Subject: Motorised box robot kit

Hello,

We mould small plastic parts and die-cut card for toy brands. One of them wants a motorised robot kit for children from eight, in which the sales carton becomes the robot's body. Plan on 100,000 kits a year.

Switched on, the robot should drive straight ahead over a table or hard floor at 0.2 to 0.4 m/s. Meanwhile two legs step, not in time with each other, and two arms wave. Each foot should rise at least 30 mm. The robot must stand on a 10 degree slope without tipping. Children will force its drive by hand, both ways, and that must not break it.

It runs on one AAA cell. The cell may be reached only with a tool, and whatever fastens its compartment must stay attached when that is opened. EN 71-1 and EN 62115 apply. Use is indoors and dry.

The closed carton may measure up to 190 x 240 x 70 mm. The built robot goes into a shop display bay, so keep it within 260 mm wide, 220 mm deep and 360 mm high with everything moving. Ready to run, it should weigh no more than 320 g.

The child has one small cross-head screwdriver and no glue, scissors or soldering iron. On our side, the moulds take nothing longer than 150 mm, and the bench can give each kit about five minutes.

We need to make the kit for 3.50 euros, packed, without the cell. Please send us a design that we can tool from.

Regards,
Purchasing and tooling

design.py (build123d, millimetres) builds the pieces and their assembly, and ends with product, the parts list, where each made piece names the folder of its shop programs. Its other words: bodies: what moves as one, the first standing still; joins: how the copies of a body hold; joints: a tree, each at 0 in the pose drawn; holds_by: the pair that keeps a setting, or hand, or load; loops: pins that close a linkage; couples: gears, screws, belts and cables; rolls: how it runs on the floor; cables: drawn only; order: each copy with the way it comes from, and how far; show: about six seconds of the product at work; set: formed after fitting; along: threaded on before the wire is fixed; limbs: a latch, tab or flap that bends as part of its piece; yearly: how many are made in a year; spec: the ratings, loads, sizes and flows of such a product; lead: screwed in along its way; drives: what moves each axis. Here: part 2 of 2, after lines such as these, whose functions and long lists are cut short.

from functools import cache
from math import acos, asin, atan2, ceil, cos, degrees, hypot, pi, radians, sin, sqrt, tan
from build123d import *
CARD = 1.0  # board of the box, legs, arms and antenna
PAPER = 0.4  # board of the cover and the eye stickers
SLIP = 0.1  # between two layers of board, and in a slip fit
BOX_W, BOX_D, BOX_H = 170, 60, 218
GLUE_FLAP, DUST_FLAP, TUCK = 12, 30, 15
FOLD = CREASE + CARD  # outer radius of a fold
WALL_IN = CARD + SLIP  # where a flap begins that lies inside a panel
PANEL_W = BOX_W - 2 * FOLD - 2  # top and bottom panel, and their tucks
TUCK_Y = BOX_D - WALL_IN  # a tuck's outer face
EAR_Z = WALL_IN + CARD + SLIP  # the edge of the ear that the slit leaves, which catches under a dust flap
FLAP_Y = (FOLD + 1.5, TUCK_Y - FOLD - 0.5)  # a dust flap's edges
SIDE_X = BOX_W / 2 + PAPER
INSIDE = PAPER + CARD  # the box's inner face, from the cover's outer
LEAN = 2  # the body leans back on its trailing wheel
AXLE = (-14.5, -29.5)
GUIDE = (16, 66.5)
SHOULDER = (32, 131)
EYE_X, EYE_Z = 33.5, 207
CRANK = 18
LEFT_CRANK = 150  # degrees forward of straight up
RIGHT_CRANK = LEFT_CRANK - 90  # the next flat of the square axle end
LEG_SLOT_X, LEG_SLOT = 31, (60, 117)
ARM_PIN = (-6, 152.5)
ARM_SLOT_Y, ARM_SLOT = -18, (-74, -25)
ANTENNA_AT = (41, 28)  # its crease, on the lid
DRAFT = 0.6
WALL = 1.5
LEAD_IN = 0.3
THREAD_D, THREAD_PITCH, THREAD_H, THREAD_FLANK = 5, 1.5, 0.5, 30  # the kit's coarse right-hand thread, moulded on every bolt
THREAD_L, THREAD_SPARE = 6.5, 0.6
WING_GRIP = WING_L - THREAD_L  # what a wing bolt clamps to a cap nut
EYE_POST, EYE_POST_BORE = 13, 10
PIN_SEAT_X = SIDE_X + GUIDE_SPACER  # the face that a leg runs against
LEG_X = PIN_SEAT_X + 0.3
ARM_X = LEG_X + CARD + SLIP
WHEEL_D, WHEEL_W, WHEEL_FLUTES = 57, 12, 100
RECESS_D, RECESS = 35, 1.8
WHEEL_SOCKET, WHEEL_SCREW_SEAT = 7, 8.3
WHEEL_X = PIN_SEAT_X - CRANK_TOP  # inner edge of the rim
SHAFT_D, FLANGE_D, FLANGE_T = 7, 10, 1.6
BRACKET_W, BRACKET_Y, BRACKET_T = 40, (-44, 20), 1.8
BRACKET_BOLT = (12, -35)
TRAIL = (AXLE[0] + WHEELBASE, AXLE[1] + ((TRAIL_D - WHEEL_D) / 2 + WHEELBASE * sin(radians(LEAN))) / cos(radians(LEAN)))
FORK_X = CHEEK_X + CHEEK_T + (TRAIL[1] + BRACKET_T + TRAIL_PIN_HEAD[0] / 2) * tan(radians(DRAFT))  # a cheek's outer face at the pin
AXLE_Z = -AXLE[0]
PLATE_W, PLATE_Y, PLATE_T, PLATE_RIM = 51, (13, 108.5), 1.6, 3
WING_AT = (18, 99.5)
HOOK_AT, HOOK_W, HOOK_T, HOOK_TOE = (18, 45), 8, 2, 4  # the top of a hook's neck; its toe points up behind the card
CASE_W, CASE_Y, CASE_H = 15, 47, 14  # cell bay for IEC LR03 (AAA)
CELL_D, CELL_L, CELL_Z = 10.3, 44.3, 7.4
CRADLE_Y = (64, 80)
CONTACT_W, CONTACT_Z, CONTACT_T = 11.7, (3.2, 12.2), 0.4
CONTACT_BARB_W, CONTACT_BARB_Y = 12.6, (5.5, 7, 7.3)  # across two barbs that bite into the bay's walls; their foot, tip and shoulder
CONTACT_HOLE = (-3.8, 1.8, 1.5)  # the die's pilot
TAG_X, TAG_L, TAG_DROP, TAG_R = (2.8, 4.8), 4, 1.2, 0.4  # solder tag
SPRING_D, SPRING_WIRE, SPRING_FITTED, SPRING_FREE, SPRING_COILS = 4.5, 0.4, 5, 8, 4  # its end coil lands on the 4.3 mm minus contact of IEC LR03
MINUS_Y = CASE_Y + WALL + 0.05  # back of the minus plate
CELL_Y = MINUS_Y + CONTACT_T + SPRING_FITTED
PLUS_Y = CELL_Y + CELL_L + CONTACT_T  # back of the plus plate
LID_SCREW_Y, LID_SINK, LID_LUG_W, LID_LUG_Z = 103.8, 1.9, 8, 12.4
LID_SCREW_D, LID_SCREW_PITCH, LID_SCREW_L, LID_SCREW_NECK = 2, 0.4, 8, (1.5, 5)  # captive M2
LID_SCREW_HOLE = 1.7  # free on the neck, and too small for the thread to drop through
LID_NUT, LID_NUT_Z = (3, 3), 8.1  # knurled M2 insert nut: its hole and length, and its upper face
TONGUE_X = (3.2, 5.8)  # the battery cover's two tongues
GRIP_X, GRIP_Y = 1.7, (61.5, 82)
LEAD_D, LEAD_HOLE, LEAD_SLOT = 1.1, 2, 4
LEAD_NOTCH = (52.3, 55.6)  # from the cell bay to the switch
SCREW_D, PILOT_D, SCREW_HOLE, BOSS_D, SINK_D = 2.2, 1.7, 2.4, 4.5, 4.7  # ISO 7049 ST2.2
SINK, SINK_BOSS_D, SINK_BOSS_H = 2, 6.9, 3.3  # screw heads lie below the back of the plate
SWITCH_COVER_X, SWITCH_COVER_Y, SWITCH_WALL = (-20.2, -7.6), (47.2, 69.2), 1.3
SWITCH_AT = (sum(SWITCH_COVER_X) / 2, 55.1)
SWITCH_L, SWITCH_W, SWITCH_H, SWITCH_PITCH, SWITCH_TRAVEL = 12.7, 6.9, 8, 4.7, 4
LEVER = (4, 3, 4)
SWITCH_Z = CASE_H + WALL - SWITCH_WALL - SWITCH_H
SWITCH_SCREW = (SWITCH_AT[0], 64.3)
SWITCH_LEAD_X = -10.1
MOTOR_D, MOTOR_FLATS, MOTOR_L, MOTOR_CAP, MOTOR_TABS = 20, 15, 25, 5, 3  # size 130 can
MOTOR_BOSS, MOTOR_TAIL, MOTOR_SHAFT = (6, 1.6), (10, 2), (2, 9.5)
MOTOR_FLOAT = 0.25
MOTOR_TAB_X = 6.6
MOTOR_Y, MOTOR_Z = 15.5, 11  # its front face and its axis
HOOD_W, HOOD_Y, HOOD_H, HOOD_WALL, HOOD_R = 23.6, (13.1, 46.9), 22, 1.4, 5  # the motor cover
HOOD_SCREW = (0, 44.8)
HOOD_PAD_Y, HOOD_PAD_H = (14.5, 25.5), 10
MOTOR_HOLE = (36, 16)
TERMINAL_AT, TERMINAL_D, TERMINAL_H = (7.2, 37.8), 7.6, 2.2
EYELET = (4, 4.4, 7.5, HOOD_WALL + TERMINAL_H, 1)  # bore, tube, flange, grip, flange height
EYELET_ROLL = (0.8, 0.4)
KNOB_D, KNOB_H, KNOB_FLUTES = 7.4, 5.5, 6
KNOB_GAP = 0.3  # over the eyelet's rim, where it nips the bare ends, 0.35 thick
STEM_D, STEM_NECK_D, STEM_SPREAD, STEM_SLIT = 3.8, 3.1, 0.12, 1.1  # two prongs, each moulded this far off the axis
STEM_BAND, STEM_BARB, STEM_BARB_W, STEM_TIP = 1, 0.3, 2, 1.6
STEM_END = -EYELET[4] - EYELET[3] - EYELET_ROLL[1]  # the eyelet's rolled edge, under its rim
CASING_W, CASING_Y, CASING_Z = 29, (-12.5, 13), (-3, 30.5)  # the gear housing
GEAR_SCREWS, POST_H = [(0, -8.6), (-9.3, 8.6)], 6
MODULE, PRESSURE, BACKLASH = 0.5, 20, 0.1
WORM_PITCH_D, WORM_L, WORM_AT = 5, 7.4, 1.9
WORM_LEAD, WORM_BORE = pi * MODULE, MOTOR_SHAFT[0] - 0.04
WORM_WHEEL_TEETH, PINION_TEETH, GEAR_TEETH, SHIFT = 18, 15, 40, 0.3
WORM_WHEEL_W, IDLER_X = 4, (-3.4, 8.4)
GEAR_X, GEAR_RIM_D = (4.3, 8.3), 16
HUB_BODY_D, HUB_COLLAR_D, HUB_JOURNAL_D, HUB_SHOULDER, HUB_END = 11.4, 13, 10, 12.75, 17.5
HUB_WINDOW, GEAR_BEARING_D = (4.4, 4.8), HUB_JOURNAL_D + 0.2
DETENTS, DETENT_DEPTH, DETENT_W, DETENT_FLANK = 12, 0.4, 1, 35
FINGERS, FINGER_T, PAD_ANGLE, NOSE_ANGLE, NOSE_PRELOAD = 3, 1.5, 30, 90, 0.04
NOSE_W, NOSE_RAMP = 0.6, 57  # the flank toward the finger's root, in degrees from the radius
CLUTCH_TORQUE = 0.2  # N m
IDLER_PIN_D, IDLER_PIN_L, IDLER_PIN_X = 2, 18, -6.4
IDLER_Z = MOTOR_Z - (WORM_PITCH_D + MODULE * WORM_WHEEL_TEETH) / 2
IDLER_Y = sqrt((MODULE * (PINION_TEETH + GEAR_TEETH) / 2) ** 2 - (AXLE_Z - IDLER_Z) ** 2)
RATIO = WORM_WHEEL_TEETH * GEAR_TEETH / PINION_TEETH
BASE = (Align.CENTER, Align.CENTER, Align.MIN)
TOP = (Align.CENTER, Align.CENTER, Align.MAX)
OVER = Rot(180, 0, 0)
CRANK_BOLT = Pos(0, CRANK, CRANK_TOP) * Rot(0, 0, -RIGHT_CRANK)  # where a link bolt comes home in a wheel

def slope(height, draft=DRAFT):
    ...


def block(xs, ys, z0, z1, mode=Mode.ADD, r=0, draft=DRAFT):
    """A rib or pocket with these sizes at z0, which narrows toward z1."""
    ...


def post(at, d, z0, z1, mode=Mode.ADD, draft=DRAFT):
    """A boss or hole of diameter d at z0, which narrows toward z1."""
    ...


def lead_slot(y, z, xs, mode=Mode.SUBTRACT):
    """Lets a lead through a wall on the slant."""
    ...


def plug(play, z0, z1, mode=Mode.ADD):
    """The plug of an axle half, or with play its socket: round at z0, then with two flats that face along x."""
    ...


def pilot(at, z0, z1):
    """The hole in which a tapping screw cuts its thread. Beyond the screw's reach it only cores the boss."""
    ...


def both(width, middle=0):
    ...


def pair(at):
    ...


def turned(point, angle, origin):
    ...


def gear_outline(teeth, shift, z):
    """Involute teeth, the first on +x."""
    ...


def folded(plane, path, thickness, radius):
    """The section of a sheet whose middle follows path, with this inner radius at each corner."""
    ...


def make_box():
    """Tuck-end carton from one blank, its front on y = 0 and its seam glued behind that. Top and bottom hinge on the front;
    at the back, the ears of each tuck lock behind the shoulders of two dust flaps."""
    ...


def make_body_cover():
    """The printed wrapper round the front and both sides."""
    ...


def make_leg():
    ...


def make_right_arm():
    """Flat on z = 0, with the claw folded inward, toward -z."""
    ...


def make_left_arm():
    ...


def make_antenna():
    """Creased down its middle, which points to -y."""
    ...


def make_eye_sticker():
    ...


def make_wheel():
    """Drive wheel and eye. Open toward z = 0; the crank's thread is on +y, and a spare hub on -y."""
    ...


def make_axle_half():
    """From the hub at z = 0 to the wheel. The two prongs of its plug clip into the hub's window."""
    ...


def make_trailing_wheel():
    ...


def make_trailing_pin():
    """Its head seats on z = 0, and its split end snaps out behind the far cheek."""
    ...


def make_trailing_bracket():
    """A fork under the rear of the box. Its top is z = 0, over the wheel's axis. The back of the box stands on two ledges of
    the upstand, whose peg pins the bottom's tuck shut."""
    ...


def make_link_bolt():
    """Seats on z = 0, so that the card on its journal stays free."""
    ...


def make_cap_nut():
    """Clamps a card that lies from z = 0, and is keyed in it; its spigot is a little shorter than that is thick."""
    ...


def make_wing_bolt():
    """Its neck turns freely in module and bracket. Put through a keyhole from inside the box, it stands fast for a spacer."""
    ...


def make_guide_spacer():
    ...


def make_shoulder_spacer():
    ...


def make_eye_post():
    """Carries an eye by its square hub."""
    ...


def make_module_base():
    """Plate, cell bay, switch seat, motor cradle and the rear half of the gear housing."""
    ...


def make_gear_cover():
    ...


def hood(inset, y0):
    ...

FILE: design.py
def motor_room():
    """The inside of the motor cover, open toward the gears and notched for the battery cover's tongues."""
    with BuildPart() as room:
        add(hood(HOOD_WALL, HOOD_Y[0] - 2.5))
        block(both(2 * TONGUE_X[1] + 0.6), (HOOD_Y[1] - 3, HOOD_Y[1] + 1), PLATE_T, CASE_H)
    return room.part


def make_motor_cover():
    inside = HOOD_H - HOOD_WALL
    with BuildPart() as room:
        add(motor_room())
        post(HOOD_SCREW, BOSS_D + 2 * slope(HOOD_H - SINK_BOSS_H), HOOD_H, SINK_BOSS_H, Mode.SUBTRACT)
        tail = MOTOR_Y + MOTOR_L + MOTOR_TAIL[1] + MOTOR_FLOAT
        block(both(MOTOR_TAIL[0]), (tail - 2, tail + slope(HOOD_H)), PLATE_T, inside)
        for side in (-1, 1):  # ribs that clamp the motor
            block(both(1.2, side * 3.5), (MOTOR_Y + 1, MOTOR_Y + MOTOR_L - MOTOR_CAP - 2), inside, MOTOR_Z + MOTOR_FLATS / 2, Mode.SUBTRACT, draft=0)
    with BuildPart() as cover:
        add(hood(0, HOOD_Y[0]))
        for side in (-1, 1):
            block((side * (HOOD_W / 2 - 1), side * (HOOD_W / 2 + 1)), HOOD_PAD_Y, PLATE_T, HOOD_PAD_H)
        for at in pair(TERMINAL_AT):
            post(at, TERMINAL_D, inside, HOOD_H + TERMINAL_H)
        block(both(1.3), both(9, TERMINAL_AT[1] - 0.5), inside, HOOD_H + 3)  # keeps the bare ends apart
        fillet(cover.edges().filter_by(Axis.X).group_by(Axis.Z)[-1], 2)
        add(room.part, mode=Mode.SUBTRACT)
        block(both(HOOD_W - 4), (IDLER_Y + 2.5, HOOD_Y[0] + 1), inside, HOOD_H, draft=0)  # tongue
        pilot(HOOD_SCREW, SINK_BOSS_H, CASE_H + 2)
        for at in pair(TERMINAL_AT):
            post(at, EYELET[1] + 2 * SLIP, HOOD_H + TERMINAL_H, inside - 1, Mode.SUBTRACT)
        lead_slot(*MOTOR_HOLE, both(HOOD_W))
    return cover.part


def make_switch_cover():
    """A flat lid, screwed from behind, which holds the switch down in its pocket."""
    y1, front = SWITCH_COVER_Y[1], CASE_H + WALL
    inside = front - SWITCH_WALL
    with BuildPart() as cover:
        block(SWITCH_COVER_X, SWITCH_COVER_Y, inside, front, r=0.4, draft=3)
        # ribs round the switch
        block((SWITCH_AT[0] + SWITCH_W / 2 + SLIP, SWITCH_COVER_X[1] - SLIP), both(1.2, LEAD_NOTCH[1] + 2), inside, inside - 3, draft=0)
        block(both(1.2, SWITCH_AT[0]), (SWITCH_AT[1] + SWITCH_L / 2 + SLIP, SWITCH_SCREW[1]), inside, inside - 3, draft=0)
        post(SWITCH_SCREW, BOSS_D + 2 * slope(inside - SINK_BOSS_H), inside, SINK_BOSS_H)
        pilot(SWITCH_SCREW, SINK_BOSS_H, inside)
        block(both(LEVER[1] + 0.8, SWITCH_AT[0]), both(LEVER[0] + SWITCH_TRAVEL + 0.6, SWITCH_AT[1]), front, inside, Mode.SUBTRACT, draft=0)
        block(both(LEAD_HOLE, SWITCH_LEAD_X), (y1 - 3.4, y1 + 1), front, inside, Mode.SUBTRACT, draft=0)
    return cover.part


def make_battery_cover():
    front, lean = CASE_H + WALL, slope(CASE_H)
    with BuildPart() as cover:
        block(both(CASE_W - 2 * lean), (CASE_Y + 0.2, PLATE_Y[1] - lean), CASE_H, front, r=0.6, draft=3)
        fillet(cover.edges().group_by(Axis.Z)[-1], 0.4)
        for side in (-1, 1):
            block((side * LID_LUG_W / 2, side * (LID_LUG_W / 2 + 1)), both(2.4, PLATE_Y[1]), front, CASE_H, Mode.SUBTRACT, draft=0)
            block(both(1.6, side * GRIP_X), GRIP_Y, front, front + 1.6, r=0.7, draft=8)
            block((side * TONGUE_X[0], side * TONGUE_X[1]), (CASE_Y - 1.5, CASE_Y + 1.3), CASE_H - 0.1, LID_LUG_Z, draft=0)
            block((side * TONGUE_X[0], side * TONGUE_X[1]), (CASE_Y + 0.2, CASE_Y + 1.3), CASE_H, LID_LUG_Z, draft=0)
        block(both(LID_LUG_W), (LID_SCREW_Y - 3.5, PLATE_Y[1] - lean), CASE_H, LID_LUG_Z, draft=0)
        for y in CRADLE_Y:  # keep the cell down
            block(both(6), both(1.2, y), CASE_H, CELL_Z + CELL_D / 2 + 0.15, draft=0)
        post((0, LID_SCREW_Y), SINK_D + 0.5, front, front - LID_SINK, Mode.SUBTRACT, draft=3)
        post((0, LID_SCREW_Y), SINK_D + 1.1, front, front - 0.5, Mode.SUBTRACT, draft=45)
        post((0, LID_SCREW_Y), LID_SCREW_HOLE, front, LID_LUG_Z, Mode.SUBTRACT, draft=0)
    return cover.part


def make_terminal_cap():
    """The eyelet's rim is z = 0. The bare ends run down beside the necks of two prongs, whose bands spring them against the bore;
    a barb on each catches behind the rolled edge. The stem is."""
    neck, band, end, tip = STEM_NECK_D / 2, STEM_D / 2, STEM_END, STEM_END - STEM_TIP
    with BuildPart() as prongs:
        with BuildSketch(Plane.XZ):
            Polygon((0, tip), (neck - 0.15, tip), (band + STEM_BARB, end - 0.45), (band + STEM_BARB, end - 0.25), (band, end), (0, end), align=None)
        revolve(axis=Axis.Z)
        block(both(2 * STEM_D), both(STEM_BARB_W), end, tip, Mode.INTERSECT, draft=0)
        with BuildSketch(Plane.XZ):
            Polygon((0, tip), (neck - 0.25, tip), (band, end), (band, end + STEM_BAND), (neck, end + STEM_BAND + 1), (neck, KNOB_GAP), (0, KNOB_GAP), align=None)
        revolve(axis=Axis.Z)
        split(bisect_by=Plane.YZ)
    with BuildPart() as cap:
        with BuildSketch(Plane.XZ) as half:
            Polygon((0, KNOB_GAP), (KNOB_D / 2, KNOB_GAP), (KNOB_D / 2 - slope(KNOB_H, 2), KNOB_H), (0, KNOB_H), align=None)
            fillet(half.vertices().group_by(Axis.Y)[-1].sort_by(Axis.X)[-1], 2.6)
        revolve(axis=Axis.Z)
        with PolarLocations(KNOB_D / 2 + 0.6, KNOB_FLUTES, start_angle=180 / KNOB_FLUTES):
            Cylinder(1, 3 * KNOB_H, rotation=(0, -2, 0), mode=Mode.SUBTRACT)
        with PolarLocations(STEM_SPREAD, 2):
            add(prongs.part)
        add(stem_slit(), mode=Mode.SUBTRACT)
    return cap.part


def stem_slit():
    """Parts the prongs, and cores the knob. It widens toward their tips, which close furthest."""
    start, top = STEM_END - STEM_TIP - 1, KNOB_H - 2
    with BuildPart(mode=Mode.PRIVATE) as blade:
        block(both(STEM_SLIT + 2 * slope(start, 1)), both(STEM_D + 0.6), start, top, draft=1)
    return blade.part


def contact_barb():
    """On a plate's +x edge: a ramp on the way in, and a square shoulder against the way out."""
    foot, tip, shoulder = CONTACT_BARB_Y
    return [(CONTACT_W / 2, foot), (CONTACT_BARB_W / 2, tip), (CONTACT_BARB_W / 2, shoulder), (CONTACT_W / 2, shoulder)]


def make_contact_plate():
    """Its back is z = 0; the solder tag under its lower edge, y = 0, is bent toward the cell."""
    with BuildPart() as plate:
        with BuildSketch():
            RectangleRounded(CONTACT_W, CONTACT_Z[1] - CONTACT_Z[0], 0.5, align=(Align.CENTER, Align.MIN))
            for side in (-1, 1):
                Polygon(*[(side * x, y) for x, y in contact_barb()[::side]], align=None)
            with Locations(CONTACT_HOLE[:2]):
                Circle(CONTACT_HOLE[2] / 2, mode=Mode.SUBTRACT)
        extrude(amount=CONTACT_T)
        low = -TAG_DROP + CONTACT_T / 2
        extrude(folded(Plane.YZ.offset(TAG_X[0]), [(1, CONTACT_T / 2), (low, CONTACT_T / 2), (low, TAG_L)], CONTACT_T, TAG_R), TAG_X[1] - TAG_X[0], dir=(1, 0, 0))
    return plate.part


def make_cell_spring():
    with BuildPart() as spring:
        Cylinder(SPRING_D / 2, SPRING_FITTED, align=BASE)
        Cylinder(SPRING_D / 2 - SPRING_WIRE, SPRING_FITTED, align=BASE, mode=Mode.SUBTRACT)
    return spring.part


# ================================================================ gears
def make_worm():
    """One start, right hand; a groove begins on +x at z = 0."""
    pitch_r = WORM_PITCH_D / 2
    gap = [(r, (WORM_LEAD / 2 + BACKLASH) / 2 + (r - pitch_r) * tan(radians(PRESSURE))) for r in (pitch_r - 1.2 * MODULE, pitch_r + 1.2 * MODULE)]
    with BuildPart() as groove:
        with BuildSketch(Plane.XZ):
            Polygon(*[(r, -h) for r, h in gap], *reversed(gap), align=None)
        sweep(path=Edge.make_helix(WORM_LEAD, WORM_LEAD, pitch_r), is_frenet=True)
    with BuildPart() as worm:
        Cylinder(pitch_r + MODULE, WORM_L, align=BASE, rotation=(0, 0, 90))
        for k in range(-1, int(WORM_L / WORM_LEAD) + 2):
            add(Pos(0, 0, k * WORM_LEAD) * groove.part, mode=Mode.SUBTRACT)
        post((0, 0), WORM_BORE, 0, WORM_L, Mode.SUBTRACT, draft=0)
    return worm.part


def make_idler_gear():
    """Worm wheel and pinion in one."""
    with BuildPart() as idler:
        extrude(gear_outline(WORM_WHEEL_TEETH, 0, -WORM_WHEEL_W / 2), WORM_WHEEL_W, dir=(0, 0, 1))
        extrude(gear_outline(PINION_TEETH, SHIFT, WORM_WHEEL_W / 2), IDLER_X[1] - WORM_WHEEL_W / 2, dir=(0, 0, 1))
        post((0, 0), 4.5, -WORM_WHEEL_W / 2, IDLER_X[0])
        post((0, 0), IDLER_PIN_D + 0.2, *IDLER_X, Mode.SUBTRACT, draft=0)
    return idler.part


def detent(crest):
    """A flute of the hub, on +x."""
    root, reach = HUB_BODY_D / 2 - DETENT_DEPTH, crest - HUB_BODY_D / 2 + DETENT_DEPTH
    half = DETENT_W / 2 + reach * tan(radians(DETENT_FLANK))
    return [(root, -DETENT_W / 2), (crest, -half), (crest, half), (root, DETENT_W / 2)]


def nose(crest):
    """Sits in a flute. A drag toward the finger's tip also draws the finger inward, so the flank that takes it is a flat ramp."""
    *_, outer, (root, edge) = detent(crest)
    return [(root, edge - NOSE_W), (crest, edge - NOSE_W - (crest - root) * tan(radians(NOSE_RAMP))), outer, (root, edge)]


def make_axle_hub():
    """The axle's journal, which shows on both sides of the housing. Its flutes carry the clutch gear."""
    collar = (GEAR_X[0] - SLIP - 1, GEAR_X[0] - SLIP)
    with BuildPart() as hub:
        post((0, 0), HUB_COLLAR_D, *collar, draft=0)
        post((0, 0), HUB_BODY_D, collar[0], -HUB_SHOULDER)
        with BuildSketch(Plane.XY.offset(collar[1])):
            Circle(HUB_BODY_D / 2)
            with PolarLocations(0, DETENTS):
                Polygon(*detent(HUB_BODY_D / 2 + SLIP), align=None, mode=Mode.SUBTRACT)
        extrude(amount=HUB_SHOULDER - collar[1], taper=DRAFT)
        for way in (-1, 1):
            post((0, 0), HUB_JOURNAL_D, way * HUB_SHOULDER, way * HUB_END)
            plug(SLIP, way * HUB_END, 0, Mode.SUBTRACT)
            post((0, 0), SHAFT_D + SLIP + 2 * LEAD_IN, way * HUB_END, way * (HUB_END - 0.4), Mode.SUBTRACT, 45)
        Box(2 * HUB_BODY_D, *HUB_WINDOW, mode=Mode.SUBTRACT)
    return hub.part


def sector(radii, angles):
    """A piece of a ring, as a face."""
    with BuildSketch() as face:
        with BuildLine():
            inner, outer = (CenterArc((0, 0), r, angles[0], angles[1] - angles[0]) for r in radii)
            Line(inner @ 0, outer @ 0)
            Line(inner @ 1, outer @ 1)
        make_face()
    return face.sketch


def make_clutch_gear():
    """Rides on the hub by three pads. A sprung finger from each sits in a flute, and ratchets over when a wheel is forced either way."""
    bore = HUB_BODY_D / 2 + SLIP / 2
    finger = (bore + SLIP, bore + SLIP + FINGER_T)
    with BuildPart() as gear:
        with BuildSketch(Plane.XY.offset(GEAR_X[0])):
            add(gear_outline(GEAR_TEETH, -SHIFT, 0))
            Circle(GEAR_RIM_D / 2, mode=Mode.SUBTRACT)
            with PolarLocations(0, FINGERS):
                add(sector((bore, GEAR_RIM_D / 2 + 0.5), both(PAD_ANGLE)))
                add(sector(finger, (0, NOSE_ANGLE + 6)))
            with PolarLocations(0, FINGERS, start_angle=NOSE_ANGLE):
                with Locations((-NOSE_PRELOAD, 0)):
                    Polygon(*nose(finger[0] + SLIP), align=None)
        extrude(amount=GEAR_X[1] - GEAR_X[0], dir=(0, 0, 1))
    return gear.part


# ================================================================ bought parts
def make_motor():
    """Front face on z = 0, shaft toward +z."""
    with BuildPart() as motor:
        for less, z0, z1 in ((0, 0, MOTOR_CAP - MOTOR_L), (1, MOTOR_CAP - MOTOR_L, -MOTOR_L)):
            with BuildSketch(Plane.XY.offset(z0)):
                Circle((MOTOR_D - less) / 2)
                Rectangle(MOTOR_D + 1, MOTOR_FLATS - less, mode=Mode.INTERSECT)
            extrude(amount=z1 - z0)
        fillet(motor.faces().sort_by(Axis.Z)[-1].edges(), 0.9)
        post((0, 0), MOTOR_BOSS[0], 0, MOTOR_BOSS[1], draft=0)
        post((0, 0), MOTOR_SHAFT[0] + 0.04, MOTOR_BOSS[1], -2.6, Mode.SUBTRACT, draft=0)
        post((0, 0), MOTOR_TAIL[0], -MOTOR_L, -MOTOR_L - MOTOR_TAIL[1], draft=0)
        with Locations(*[(x, 0, -MOTOR_L) for x in (-MOTOR_TAB_X, MOTOR_TAB_X)]):
            Box(0.4, 2, MOTOR_TABS, align=TOP)
    return motor.part


def make_motor_shaft():
    with BuildPart() as shaft:
        post((0, 0), MOTOR_SHAFT[0], -2.5, MOTOR_SHAFT[1], draft=0)
        chamfer(shaft.edges().group_by(Axis.Z)[-1], 0.2)
    return shaft.part


def make_switch():
    with BuildPart() as switch:
        Box(SWITCH_L - 0.4, SWITCH_W - 0.4, SWITCH_H, align=BASE)
        with Locations((0, 0, 0.8)):
            Box(SWITCH_L, SWITCH_W, SWITCH_H - 0.8, align=BASE)
        with Locations((0, 0, SWITCH_H)):
            Box(LEVER[0] + SWITCH_TRAVEL + 0.2, LEVER[1] + 0.2, 2, mode=Mode.SUBTRACT)
        with Locations(*[(k * SWITCH_PITCH, 0, -1.2) for k in (-1, 0, 1)]):
            Box(1.2, 0.4, 4)
    return switch.part


def make_switch_lever():
    with BuildPart() as lever:
        with Locations((-SWITCH_TRAVEL / 2, 0, SWITCH_H - 0.95)):
            Box(LEVER[0], LEVER[1], LEVER[2] + 0.95, align=BASE)
        with Locations(*[(k - SWITCH_TRAVEL / 2, 0, SWITCH_H + LEVER[2]) for k in (-1, 0, 1)]):
            Box(0.4, LEVER[1], 0.5, mode=Mode.SUBTRACT)
    return lever.part


def make_cell():
    with BuildPart() as cell:
        Cylinder(CELL_D / 2, CELL_L - 1.2, align=BASE)
        chamfer(cell.edges().filter_by(GeomType.CIRCLE), 0.5, 0.4)
        Cylinder(3.7 / 2, CELL_L, align=BASE)
    return cell.part


def make_eyelet():
    """As set: its end is rolled over behind the cover."""
    bore, tube, flange, grip, height = EYELET
    with BuildPart() as eyelet:
        Cylinder(flange / 2, height, align=BASE)
        fillet(eyelet.edges().sort_by(Axis.Z)[-1], height - 0.1)
        Cylinder(tube / 2, grip, align=TOP)
        post((0, 0), bore + 2 * EYELET_ROLL[0], -grip, -grip - EYELET_ROLL[1], draft=30)
        Cylinder(bore / 2, 3 * grip, mode=Mode.SUBTRACT)
    return eyelet.part


def make_idler_pin():
    with BuildPart() as pin:
        Cylinder(IDLER_PIN_D / 2, IDLER_PIN_L, align=BASE)
        chamfer(pin.edges().filter_by(GeomType.CIRCLE), 0.2)
    return pin.part


def make_screw(length):
    """Pan-head tapping screw with a cross recess."""
    with BuildPart() as screw:
        with BuildSketch(Plane.XZ):
            Polygon((0, -length), (0.2, -length), (SCREW_D / 2, 1.76 - length), (SCREW_D / 2, 0), (2.1, 0), (2.1, 1.06), (1.4, 1.83), (0, 1.83), align=None)
        revolve(axis=Axis.Z)
        with Locations((0, 0, 1.83)):
            Box(2.2, 0.5, 1.8, mode=Mode.SUBTRACT)
            Box(0.5, 2.2, 1.8, mode=Mode.SUBTRACT)
    return screw.part


def make_battery_screw():
    """Pan-head machine screw with a cross recess, captive by its neck."""
    neck, thread_r, tip = LID_SCREW_NECK[0] / 2, LID_SCREW_D / 2, -LID_SCREW_L
    with BuildPart() as screw:
        with BuildSketch(Plane.XZ):
            Polygon((0, tip), (neck, tip), (thread_r, tip + 0.25), (thread_r, -LID_SCREW_NECK[1]), (neck, -LID_SCREW_NECK[1]), (neck, 0),
                    (2, 0), (2, 0.7), (1.2, 1.6), (0, 1.6), align=None)
        revolve(axis=Axis.Z)
        with Locations((0, 0, 1.6)):
            Box(2.2, 0.5, 1.8, mode=Mode.SUBTRACT)
            Box(0.5, 2.2, 1.8, mode=Mode.SUBTRACT)
    return screw.part


def make_battery_nut():
    """Its knurl, which is pressed warm into the wall of its hole, is left out."""
    with BuildPart() as nut:
        with BuildSketch():
            Circle(LID_NUT[0] / 2)
            Circle(LID_SCREW_D / 2, mode=Mode.SUBTRACT)
        extrude(amount=-LID_NUT[1])
    return nut.part


# ================================================================ places
BODY = Pos(0, 0, WHEEL_D / 2) * Rot(-LEAN, 0, 0) * Pos(0, -AXLE[0], -AXLE[1])
CARTON = BODY * Pos(0, PAPER, 0)
DRIVE = BODY * Pos(0, 0, AXLE[1]) * Rot(90, 0, 0)
MOTOR = DRIVE * Pos(0, MOTOR_Y, MOTOR_Z) * Rot(90, 0, 0)
SWITCH = DRIVE * Pos(*SWITCH_AT, SWITCH_Z) * Rot(0, 0, -90)
IDLER = (-IDLER_Z, AXLE[1] + IDLER_Y)
LEFT, RIGHT = -1, 1  # as seen from the front


def across(x, at, turn=0, way=RIGHT):
    """A place on an axis across the body: the piece's z points to that side, and its y up, turned forward by turn."""
    return BODY * Pos(x, *at) * Rot(turn, 0, 0) * Plane(origin=(0, 0, 0), x_dir=(0, way, 0), z_dir=(way, 0, 0)).location


def facing(x, y, z, turn=0, way=1):
    """A place on the body's front: the piece's z points forward, or with way -1 into the box."""
    return BODY * Pos(x, y, z) * Rot(90 * way, 0, 0) * Rot(0, 0, turn)


def linkage(crank):
    """The crank pin, the leg's angle, the arm pin and the arm's angle at this crank angle."""
    pin = turned((0, CRANK), crank, AXLE)
    dy, dz = GUIDE[0] - pin[0], GUIDE[1] - pin[1]
    leg = degrees(atan2(dz, dy) - acos(LEG_SLOT_X / hypot(dy, dz)))
    top = turned(ARM_PIN, leg, pin)
    dy, dz = SHOULDER[0] - top[0], SHOULDER[1] - top[1]
    return pin, leg, top, degrees(atan2(dz, dy) + asin(ARM_SLOT_Y / hypot(dy, dz)))


def gear_turns():
    """The angles at which idler and worm mesh with the axle gear."""
    line = degrees(atan2(IDLER_Y, AXLE_Z - IDLER_Z))
    idler = line + 180 + ((line - RIGHT_CRANK) * GEAR_TEETH + 180) / PINION_TEETH
    tooth = MOTOR_Y - IDLER_Y + radians(idler - 180) * MODULE * WORM_WHEEL_TEETH / 2
    return idler, 270 - 360 * (tooth - WORM_AT) / WORM_LEAD


CRANKS = {LEFT: LEFT_CRANK, RIGHT: RIGHT_CRANK}
CRANK_PIN, LEG_TURN, TOP_PIN, ARM_TURN = ({side: linkage(angle)[k] for side, angle in CRANKS.items()} for k in range(4))
IDLER_TURN, WORM_TURN = gear_turns()
SIDES = (LEFT, RIGHT)
WHEELS = {s: across(s * WHEEL_X, AXLE, CRANKS[s], s) for s in SIDES}
ARM_PINS = {s: across(s * (LEG_X + CARD), TOP_PIN[s], LEG_TURN[s], s) for s in SIDES}
MODULE_BOLTS = [DRIVE * Pos(*at, PLATE_T) for at in pair(WING_AT)]
BRACKET_NUTS = [BODY * Pos(x, y + TRAIL[0], 0) for x, y in pair(BRACKET_BOLT)]
BRACKET_TURN = 360 * (BRACKET_T - WING_GRIP) / THREAD_PITCH  # a wing bolt turns on this far, as the plate is thinner
BEHIND = Pos(0, 0, -INSIDE) * OVER  # the wing bolt of a spacer or eye post


def card_x(x, side):
    return x if side == RIGHT else -x - CARD


if __name__ == "__main__":
    wheel, bolt, nut, wing = make_wheel(), make_link_bolt(), make_cap_nut(), make_wing_bolt()
    leg, axle, sticker, eye_post = make_leg(), make_axle_half(), make_eye_sticker(), make_eye_post()
    guide_spacer, shoulder_spacer = make_guide_spacer(), make_shoulder_spacer()
    contact, eyelet, terminal_cap = make_contact_plate(), make_eyelet(), make_terminal_cap()
    screw, long_screw = make_screw(9.5), make_screw(16)
    assembly = Compound(children=[
        CARTON * make_box(),  # Box-1
        BODY * make_body_cover(),  # Body cover-1
        BODY * Pos(*ANTENNA_AT, BOX_H) * make_antenna(),  # Antenna-1
        *[facing(s * EYE_X, 0, EYE_Z) * eye_post for s in SIDES],  # Eye post
        *[facing(s * EYE_X, -EYE_POST, EYE_Z, 180) * wheel for s in SIDES],  # Eye disc
        *[facing(s * EYE_X, RECESS - EYE_POST - WHEEL_W, EYE_Z, 180) * sticker for s in SIDES],  # Eye sticker
        DRIVE * make_module_base(),  # Module base-1
        DRIVE * make_gear_cover(),  # Gear cover-1
        DRIVE * make_motor_cover(),  # Motor cover-1
        DRIVE * make_switch_cover(),  # Switch cover-1
        DRIVE * make_battery_cover(),  # Battery cover-1
        DRIVE * Pos(0, LID_SCREW_Y, CASE_H + WALL - LID_SINK) * make_battery_screw(),  # Battery screw-1
        DRIVE * Pos(0, LID_SCREW_Y, LID_NUT_Z - LID_NUT[1]) * OVER * make_battery_nut(),  # Battery nut-1
        *[DRIVE * Pos(*at, SINK) * Rot(180, 0, 0) * screw for at in (HOOD_SCREW, SWITCH_SCREW)],  # Cover screw
        *[DRIVE * Pos(*at, CASING_Z[0]) * Rot(180, 0, 0) * long_screw for at in GEAR_SCREWS],  # Gear screw
        DRIVE * Pos(0, MINUS_Y, CONTACT_Z[0]) * Rot(90, 180, 0) * contact,  # Contact plate-1
        DRIVE * Pos(0, PLUS_Y, CONTACT_Z[0]) * Rot(90, 0, 0) * contact,  # Contact plate-2
        DRIVE * Pos(0, MINUS_Y + CONTACT_T, CELL_Z) * Rot(-90, 0, 0) * make_cell_spring(),  # Cell spring-1
        DRIVE * Pos(0, CELL_Y, CELL_Z) * Rot(-90, 0, 0) * make_cell(),  # Cell-1
        SWITCH * make_switch(),  # Switch-1
        SWITCH * make_switch_lever(),  # Switch lever-1
        *[DRIVE * Pos(*at, HOOD_H + TERMINAL_H) * eyelet for at in pair(TERMINAL_AT)],  # Eyelet
        *[DRIVE * Pos(*at, HOOD_H + TERMINAL_H + EYELET[4]) * terminal_cap for at in pair(TERMINAL_AT)],  # Terminal cap
        MOTOR * make_motor(),  # Motor-1
        MOTOR * make_motor_shaft(),  # Motor shaft-1
        MOTOR * Pos(0, 0, WORM_AT) * Rot(0, 0, WORM_TURN) * make_worm(),  # Worm-1
        across(IDLER_PIN_X, IDLER) * make_idler_pin(),  # Idler pin-1
        across(0, IDLER, IDLER_TURN) * make_idler_gear(),  # Idler gear-1
        across(0, AXLE, RIGHT_CRANK) * make_axle_hub(),  # Axle hub-1
        across(0, AXLE, RIGHT_CRANK) * make_clutch_gear(),  # Clutch gear-1
        *[across(s * HUB_END, AXLE, RIGHT_CRANK, s) * axle for s in SIDES],  # Axle half
        *[WHEELS[s] * wheel for s in SIDES],  # Wheel
        *[across(s * (WHEEL_X + WHEEL_SCREW_SEAT), AXLE, 0, s) * screw for s in SIDES],  # Wheel screw
        *[facing(s * EYE_X, -EYE_POST - WHEEL_SCREW_SEAT, EYE_Z) * screw for s in SIDES],  # Wheel screw
        *[across(s * SIDE_X, GUIDE, 0, s) * guide_spacer for s in SIDES],  # Guide spacer
        *[across(s * SIDE_X, SHOULDER, 0, s) * shoulder_spacer for s in SIDES],  # Shoulder spacer
        *[across(card_x(LEG_X, s), CRANK_PIN[s], LEG_TURN[s]) * leg for s in SIDES],  # Leg
        across(card_x(ARM_X, LEFT), SHOULDER, ARM_TURN[LEFT]) * make_left_arm(),  # Left arm-1
        across(card_x(ARM_X, RIGHT), SHOULDER, ARM_TURN[RIGHT]) * make_right_arm(),  # Right arm-1
        *[WHEELS[s] * CRANK_BOLT * bolt for s in SIDES],  # Link bolt
        *[across(s * PIN_SEAT_X, GUIDE, 0, s) * bolt for s in SIDES],  # Link bolt
        *[across(s * (PIN_SEAT_X + CARD), SHOULDER, 0, s) * bolt for s in SIDES],  # Link bolt
        *[ARM_PINS[s] * bolt for s in SIDES],  # Link bolt
        *[ARM_PINS[s] * OVER * nut for s in SIDES],  # Cap nut
        *[place * Pos(0, 0, -WING_GRIP) * OVER * nut for place in MODULE_BOLTS],  # Cap nut
        *[place * nut for place in BRACKET_NUTS],  # Cap nut
        *[place * wing for place in MODULE_BOLTS],  # Wing bolt
        *[facing(s * EYE_X, 0, EYE_Z) * BEHIND * wing for s in SIDES],  # Wing bolt
        *[across(s * SIDE_X, at, 0, s) * BEHIND * wing for at in (GUIDE, SHOULDER) for s in SIDES],  # Wing bolt

        *[place * OVER * Pos(0, 0, BRACKET_T) * Rot(0, 0, BRACKET_TURN) * wing for place in BRACKET_NUTS],  # Wing bolt
        BODY * Pos(0, TRAIL[0], 0) * make_trailing_bracket(),  # Trailing bracket-1
        across(FORK_X, TRAIL) * make_trailing_pin(),  # Trailing pin-1
        across(0, TRAIL) * make_trailing_wheel(),  # Trailing wheel-1
    ])


# ================================================================ the product
def point(place, *at):
    return [round(v, 3) for v in (place * Pos(*at)).position]


def direction(place, *along):
    return [round(v, 5) for v in (place * Pos(*along)).position - place.position]


def lead(colour, *points):
    """A 28 AWG lead that curves through these points of the module."""
    chords = [(Vector(q) - Vector(p)).normalized() for p, q in zip(points, points[1:])]
    ways = [(a + b).normalized() for a, b in zip(chords, chords[1:])]
    ways = [chords[0] * 2 - ways[0], *ways, chords[-1] * 2 - ways[-1]]
    return {"d": LEAD_D, "finish": f"{colour} plastic",
            "through": [["frame", point(DRIVE, *p), direction(DRIVE, *way.normalized())] for p, way in zip(points, ways)]}


def from_motor(side):
    """A motor lead from its tab, over the end cap's shoulder and out through its slot."""
    return [(side * x, y, z) for x, y, z in ((MOTOR_TAB_X + 0.8, TAB_Y, MOTOR_Z - 0.5), (8.3, 42.6, 13.7), (8.9, 40.8, 15.6), (9.9, 37.1, 16.3), (11.5, 35, 16.2))]


def terminal(side, dx, dy):
    """Where a lead goes under a terminal cap."""
    return side * TERMINAL_AT[0] + dx, TERMINAL_AT[1] + dy, HOOD_H + TERMINAL_H + EYELET[4]


def made(name, material, finish, **more):
    return {name: {"folder": name.lower().replace(" ", "_"), "material": material, "finish": finish, **more}}


def put(*copies, way, travel=30):
    return {"put": list(copies), "from": way, "travel": travel}


def through_top(copy, *moves):
    """Lowered down the middle of the open box, then pushed into its keyhole, where it can't turn."""
    return {"put": [copy], "path": [[travel * v for v in way] for way, travel in (*moves, (UP, BOX_H + BOX_D))]}


def screw_on(copy, place, way):
    """Turned home from outside, by hand or with a straight driver."""
    return {"put": [copy], "path": [[(THREAD_L + 1) * v for v in way], [20 * v for v in way]], "lead": THREAD_PITCH, "at": point(place, 0, 0, 0)}


def dust_flap(side, name):
    """One of the two under the lid; it stands up while the box is open."""
    xs = sorted((side * (BOX_W / 2 - DUST_FLAP - 1), side * (BOX_W / 2 - FOLD + 0.2)))
    return {"name": f"{name} dust flap", "of": "Box-1", "box": [[xs[0], FLAP_Y[0] - 0.5, BOX_H - EAR_Z + SLIP / 2], [xs[1], TUCK_Y + SLIP / 2, BOX_H - CARD - SLIP / 2]],
            "at": point(CARTON, side * (BOX_W / 2 - FOLD), BOX_D / 2, BOX_H - WALL_IN - CARD / 2), "axis": direction(CARTON, 0, side, 0),
            "range": [0, 90], "after": {"lid": 90}}


UP, DOWN, FRONT, REAR = (direction(BODY, *v) for v in ((0, 0, 1), (0, 0, -1), (0, -1, 0), (0, 1, 0)))
OUT = {LEFT: [-1, 0, 0], RIGHT: [1, 0, 0]}
SIDE_NAMES = [(1, LEFT, "left"), (2, RIGHT, "right")]
BLUE = "#0f62b4 plastic"
GREY, BROWN = "#bfc1c4 paint", "#cf9f6b paint"  # board that is bought printed, and bare brown board
MOTOR_NAME = "small brushed DC motor 130, 1.5 V, 6000 rpm, 1.1 A stalled, knurled shaft"
SWITCH_NAME = "slide switch SPDT, 12.7 x 6.9, 4 mm travel, lever 4, 3 A"
MOTOR_TORQUE, MOTOR_STALL, MOTOR_RPM, EFFICIENCY = 0.0004, 0.0018, 4800, 0.45  # N m, under load
TAG_MID, TAG_Z = sum(TAG_X) / 2, CONTACT_Z[0] - TAG_DROP + CONTACT_T + LEAD_D / 2
TAB_Y, SWITCH_TAG_X = MOTOR_Y + MOTOR_L + MOTOR_TABS - 0.5, SWITCH_AT[0] + 0.2 + LEAD_D / 2

product = {
    "name": "Motorised box robot",
    "yearly": 100000,
    "pieces": {
        **made("Box", "card", BROWN), **made("Body cover", "card", GREY),
        **made("Leg", "card", GREY), **made("Left arm", "card", GREY), **made("Right arm", "card", GREY),
        **made("Antenna", "card", GREY), **made("Eye sticker", "card", "#35b9ee paint"),
        **made("Wheel", "ABS", BLUE), **made("Eye disc", "ABS", BLUE, folder="wheel"),
        **made("Axle half", "ABS", BLUE), **made("Trailing wheel", "ABS", BLUE), **made("Trailing pin", "acetal (POM)", BLUE),
        **made("Link bolt", "ABS", BLUE), **made("Wing bolt", "ABS", BLUE), **made("Cap nut", "ABS", BLUE),
        **made("Guide spacer", "ABS", BLUE), **made("Shoulder spacer", "ABS", BLUE), **made("Eye post", "ABS", BLUE),
        **made("Trailing bracket", "ABS", BLUE), **made("Module base", "ABS", BLUE),
        **made("Gear cover", "ABS", BLUE), **made("Motor cover", "ABS", BLUE),
        **made("Switch cover", "ABS", BLUE), **made("Battery cover", "ABS", BLUE), **made("Terminal cap", "PP", BLUE),
        **made("Worm", "acetal (POM)", "white plastic"), **made("Idler gear", "PA6", "white plastic"),
        **made("Clutch gear", "acetal (POM)", "white plastic"), **made("Axle hub", "acetal (POM)", "white plastic"),
        **made("Contact plate", "brass C260", "nickel"), **made("Cell spring", "spring steel", "nickel"),
        "Motor": {"bought": MOTOR_NAME, "material": "steel", "finish": "zinc steel", "grams": 16.6},
        "Motor shaft": {"bought": MOTOR_NAME, "material": "steel", "finish": "steel", "grams": 0.27},
        "Switch": {"bought": SWITCH_NAME, "material": "zinc steel", "finish": "blackened steel", "grams": 1.54},
        "Switch lever": {"bought": SWITCH_NAME, "material": "pom", "finish": "black plastic", "grams": 0.3},
        "Cell": {"bought": "CELL AAA"},
        "Eyelet": {"bought": "tubular eyelet 4 mm, rim 7.5, nickel-plated brass", "material": "brass", "finish": "nickel", "grams": 0.2, "set": True},
        "Idler pin": {"bought": "ISO2338 2x18"},
        "Battery screw": {"bought": "captive pan-head screw M2x8, cross recess, neck 1.5 x 5", "material": "steel", "finish": "zinc steel", "grams": 0.23,
                          "threads": [{"male": True, "d": LID_SCREW_D, "pitch": LID_SCREW_PITCH, "from": [0, 0, -LID_SCREW_NECK[1]], "to": [0, 0, -LID_SCREW_L]}]},
        "Battery nut": {"bought": "INSERT M2x3"},
        "Wheel screw": {"bought": "TAPPING 2.2x9.5"},
        "Cover screw": {"bought": "TAPPING 2.2x9.5"},
        "Gear screw": {"bought": "TAPPING 2.2x16"},
    },
    "bodies": {
        "frame": ["Box-1"],
        "axle": ["Axle hub-1", "Clutch gear-1", *[f"{name}-{n}" for name in ("Axle half", "Wheel", "Wheel screw", "Link bolt") for n in (1, 2)]],
        "idler": ["Idler gear-1"],
        "rotor": ["Motor shaft-1", "Worm-1"],
        **{f"{name} leg": [f"Leg-{n}", f"Link bolt-{n + 6}", f"Cap nut-{n}"] for n, _, name in SIDE_NAMES},
        **{f"{name} arm": [f"{name.title()} arm-1"] for _, _, name in SIDE_NAMES},
        "trailing wheel": ["Trailing wheel-1"],
        "switch lever": ["Switch lever-1"],
    },
    # Bolts, nuts, spacers and eye posts hold each other by their moulded threads, which are drawn.
    # The glue in the box's own seam is left out
    "joins": [
        ["Antenna-1", "Box-1", "snap"], ["Trailing pin-1", "Trailing bracket-1", "snap"],
        ["Cell spring-1", "Contact plate-1", "solder"], ["Battery nut-1", "Module base-1", "press"],
        *[[f"Contact plate-{n}", "Module base-1", "press"] for n in (1, 2)],  # their barbs bite into the bay's walls
        ["Worm-1", "Motor shaft-1", "press"],  # the shaft's knurl bites into the bore; drawn smooth
        ["Clutch gear-1", "Axle hub-1", "press"],  # its sprung fingers sit tight in the flutes, and ratchet over when a wheel is forced
        *[join for n in (1, 2) for join in (
            [f"Eyelet-{n}", "Motor cover-1", "stake"], [f"Terminal cap-{n}", f"Eyelet-{n}", "snap"],
            [f"Axle half-{n}", "Axle hub-1", "snap"], [f"Eye sticker-{n}", f"Eye disc-{n}", "glue"])],
    ],
    "limbs": [
        *[dust_flap(s, name) for _, s, name in SIDE_NAMES],
        {"name": "lid", "of": "Box-1", "box": [[-PANEL_W / 2 - 0.3, FOLD + 0.5, BOX_H - TUCK - 1], [PANEL_W / 2 + 0.3, TUCK_Y + SLIP / 2, BOX_H + 1]],
         "at": point(CARTON, 0, FOLD + 0.5, BOX_H - CARD / 2), "axis": OUT[RIGHT], "range": [0, 90], "with": ["Antenna-1"]},
    ],
    "joints": [
        {"name": "axle", "type": "hinge", "on": "frame", "moves": "axle", "at": point(BODY, 0, *AXLE), "axis": OUT[RIGHT]},
        {"name": "idler", "type": "hinge", "on": "frame", "moves": "idler", "at": point(BODY, 0, *IDLER), "axis": OUT[RIGHT]},
        {"name": "rotor", "type": "hinge", "on": "frame", "moves": "rotor", "at": point(MOTOR, 0, 0, 0), "axis": DOWN},
        *[{"name": f"{name} crank pin", "type": "hinge", "on": "axle", "moves": f"{name} leg",
           "at": point(BODY, s * LEG_X, *CRANK_PIN[s]), "axis": OUT[RIGHT]} for _, s, name in SIDE_NAMES],
        *[{"name": f"{name} shoulder", "type": "hinge", "on": "frame", "moves": f"{name} arm",
           "at": point(BODY, s * ARM_X, *SHOULDER), "axis": OUT[RIGHT]} for _, s, name in SIDE_NAMES],
        {"name": "trailing wheel", "type": "hinge", "on": "frame", "moves": "trailing wheel", "at": point(BODY, 0, *TRAIL), "axis": OUT[RIGHT]},
        {"name": "switch", "type": "slide", "on": "frame", "moves": "switch lever", "at": point(SWITCH, 0, 0, SWITCH_H), "axis": DOWN,
         "range": [0, SWITCH_TRAVEL], "holds_by": ["Switch lever-1", "Switch-1"]},
    ],
    "loops": [loop for _, s, name in SIDE_NAMES for loop in (
        {"type": "slot", "between": [f"{name} leg", "frame"], "at": point(BODY, s * LEG_X, *GUIDE), "axis": OUT[RIGHT],
         "along": direction(across(0, AXLE, LEG_TURN[s]), 0, 1, 0)},
        {"type": "slot", "between": [f"{name} arm", f"{name} leg"], "at": point(BODY, s * ARM_X, *TOP_PIN[s]), "axis": OUT[RIGHT],
         "along": direction(across(0, AXLE, ARM_TURN[s]), 1, 0, 0)})],
    "couples": [
        {"follows": "idler", "drive": "axle", "ratio": -GEAR_TEETH / PINION_TEETH, "between": ["Idler gear-1", "Clutch gear-1"]},
        {"follows": "rotor", "drive": "idler", "ratio": -WORM_WHEEL_TEETH, "between": ["Worm-1", "Idler gear-1"]},
    ],
    "drives": [{"joint": "axle", "by": ["Motor-1", "Motor shaft-1"], "rated": round(MOTOR_TORQUE * RATIO * EFFICIENCY, 4),
                "peak": round(MOTOR_STALL * RATIO * EFFICIENCY, 4), "speed": MOTOR_RPM * 6 / RATIO}],
    "rolls": {"along": [0, -1, 0], "wheels": [["axle", "Wheel-1"], ["axle", "Wheel-2"], ["trailing wheel", "Trailing wheel-1"]], "driven_by": "axle"},
    # One rail: 1.5 V from an alkaline AAA cell behind a screwed cover, 0.3 to 0.5 A running and 1.1 A stalled.
    # There is no board, sensor, brake or fuse. The motor is switched directly, and the slide switch (3 A) is the stop:
    # plus plate, red lead, right terminal, black motor lead, motor, red motor lead, left terminal, black lead, switch,
    # inner black lead, minus plate. Each lead is soldered to its tag and relieved there by a drop of hot-melt, and its
    # bare end goes down into the eyelet; solder, hot-melt and bare ends are left out
    "cables": [
        lead("red", (TAG_MID + 0.4, PLUS_Y - TAG_L + 0.5, TAG_Z), (4.5, 92, 3.2), (5.5, 88.5, 4.1), (8, 86, 4.7), (13, 83, 6.5), (16.5, 77, 9),
             (14, 66, 14), (10, 56, 20), (11.5, 46, 25), terminal(RIGHT, 4.2, 1)),
        lead("black", (-TAG_MID, MINUS_Y + TAG_L - 0.5, TAG_Z), (-7, 54, 3.5), (SWITCH_TAG_X, SWITCH_AT[1], 3.6)),
        lead("black", (SWITCH_TAG_X, SWITCH_AT[1] + SWITCH_PITCH, 4.6), (-11.5, 62.5, 5.3), (-10, 65, 7.5), (-10, 67, 13), (-10, 66, 17.3),
             (-9, 62, 20), (-5, 53, 22), (-3.5, 47, 24.5), terminal(LEFT, 1.5, 4.1)),
        lead("red", *from_motor(RIGHT), (16.4, 32.2, 16.7), (18.5, 29.2, 19), (16, 23.5, 24), (6, 26, 27), terminal(LEFT, 4.2, -1.2)),
        lead("black", *from_motor(LEFT), (-16.2, 32, 16.5), (-18, 28, 18.7), (-13, 22, 24.5), (-2, 26, 24), terminal(RIGHT, -1.5, -4.1)),
    ],
    "order": [
        {"group": "motor", "steps": [{"put": ["Motor-1", "Motor shaft-1"]}, put("Worm-1", way=DOWN, travel=12)]},
        {"group": "terminals", "steps": [{"put": ["Motor cover-1"]}, put("Eyelet-1", "Eyelet-2", way=FRONT, travel=10)]},
        {"group": "minus contact", "steps": [{"put": ["Contact plate-1"]}, put("Cell spring-1", way=UP, travel=10)]},
        {"group": "axle hub", "steps": [{"put": ["Axle hub-1"]}, put("Clutch gear-1", way=OUT[RIGHT], travel=20)]},
        {"group": "gears", "steps": [{"put": ["Idler gear-1"]}, put("Idler pin-1", way=OUT[LEFT], travel=20), put("@axle hub", way=OUT[RIGHT], travel=40)]},
        {"group": "drive module", "steps": [
            {"put": ["Module base-1"]}, put("Battery nut-1", way=REAR, travel=12),
            put("@minus contact", way=FRONT), put("Contact plate-2", way=FRONT),
            put("Switch-1", "Switch lever-1", way=FRONT), put("Switch cover-1", way=FRONT), put("Cover screw-2", way=REAR),
            put("@gears", way=FRONT), put("@motor", way=FRONT), put("@terminals", way=FRONT), put("Cover screw-1", way=REAR),
            put("Gear cover-1", way=FRONT), put("Gear screw-1", "Gear screw-2", way=REAR),
            put("Terminal cap-1", "Terminal cap-2", way=FRONT), put("Cell-1", way=FRONT),
            {"put": ["Battery cover-1"], "path": [[2 * v for v in UP], [20 * v for v in FRONT]]},
            {**put("Battery screw-1", way=FRONT, travel=12), "lead": LID_SCREW_PITCH, "at": point(DRIVE, 0, LID_SCREW_Y, 0)}]},
        {"group": "trailing unit", "steps": [{"put": ["Trailing bracket-1"]}, put("Trailing wheel-1", way=DOWN, travel=40), put("Trailing pin-1", way=OUT[RIGHT], travel=35)]},
        # What lies inside the box is only pushed into keyholes, through the open top; all that is turned is outside.
        {"put": ["Box-1"]}, put("Body cover-1", way=FRONT, travel=70),
        put("Cap nut-5", "Cap nut-6", way=UP, travel=BOX_H + 10), put("@trailing unit", way=REAR),
        *[screw_on(f"Wing bolt-{n}", place, DOWN) for n, place in zip((9, 10), BRACKET_NUTS)],
        {"put": ["@drive module"], "path": [[(HOOK_TOE + SLIP) * v for v in DOWN], [30 * v for v in FRONT]]},
        *[step for n, s, name in SIDE_NAMES for step in (
            through_top(f"Cap nut-{n + 2}", (REAR, BOX_D / 2)), screw_on(f"Wing bolt-{n}", MODULE_BOLTS[n - 1], FRONT),
            through_top(f"Wing bolt-{n + 4}", (OUT[-s], DUST_FLAP + 12), (REAR, SHOULDER[0] - GUIDE[0])),
            screw_on(f"Guide spacer-{n}", across(0, GUIDE), OUT[s]),
            through_top(f"Wing bolt-{n + 6}", (OUT[-s], DUST_FLAP + 12)), screw_on(f"Shoulder spacer-{n}", across(0, SHOULDER), OUT[s]),
            through_top(f"Wing bolt-{n + 2}", (REAR, BOX_D / 2)), screw_on(f"Eye post-{n}", facing(s * EYE_X, 0, EYE_Z), FRONT),
            put(f"Eye disc-{n}", way=FRONT), put(f"Wheel screw-{n + 2}", way=FRONT), put(f"Eye sticker-{n}", way=FRONT),
            put(f"Axle half-{n}", way=OUT[s]), put(f"Wheel-{n}", way=OUT[s]), put(f"Wheel screw-{n}", way=OUT[s]),
            put(f"Leg-{n}", way=OUT[s]), screw_on(f"Link bolt-{n}", WHEELS[s] * CRANK_BOLT, OUT[s]), screw_on(f"Link bolt-{n + 2}", across(0, GUIDE), OUT[s]),
            put(f"{name.title()} arm-1", way=OUT[s], travel=40), put(f"Cap nut-{n}", way=OUT[-s], travel=8),
            screw_on(f"Link bolt-{n + 4}", across(0, SHOULDER), OUT[s]), screw_on(f"Link bolt-{n + 6}", ARM_PINS[s], OUT[s]))],
        put("Antenna-1", way=UP, travel=15),
    ],
    "show": [{"move": {"switch": SWITCH_TRAVEL}, "seconds": 0.3}, {"move": {"switch": 0}, "seconds": 0.4},
             {"move": {"axle": 1440}, "seconds": 5, "steady": True}, {"move": {"switch": SWITCH_TRAVEL}, "seconds": 0.3}],
    # The axle's load is what the clutch passes either way when it is dry; greased, it lets go at 0.10 to 0.12 N m, 2.5 times the stalled motor's.
    "spec": {"grams": 281, "volts": 1.5, "watts": 0.6, "loads": [{"joint": "axle", "newton_metres": CLUTCH_TORQUE}]},
}
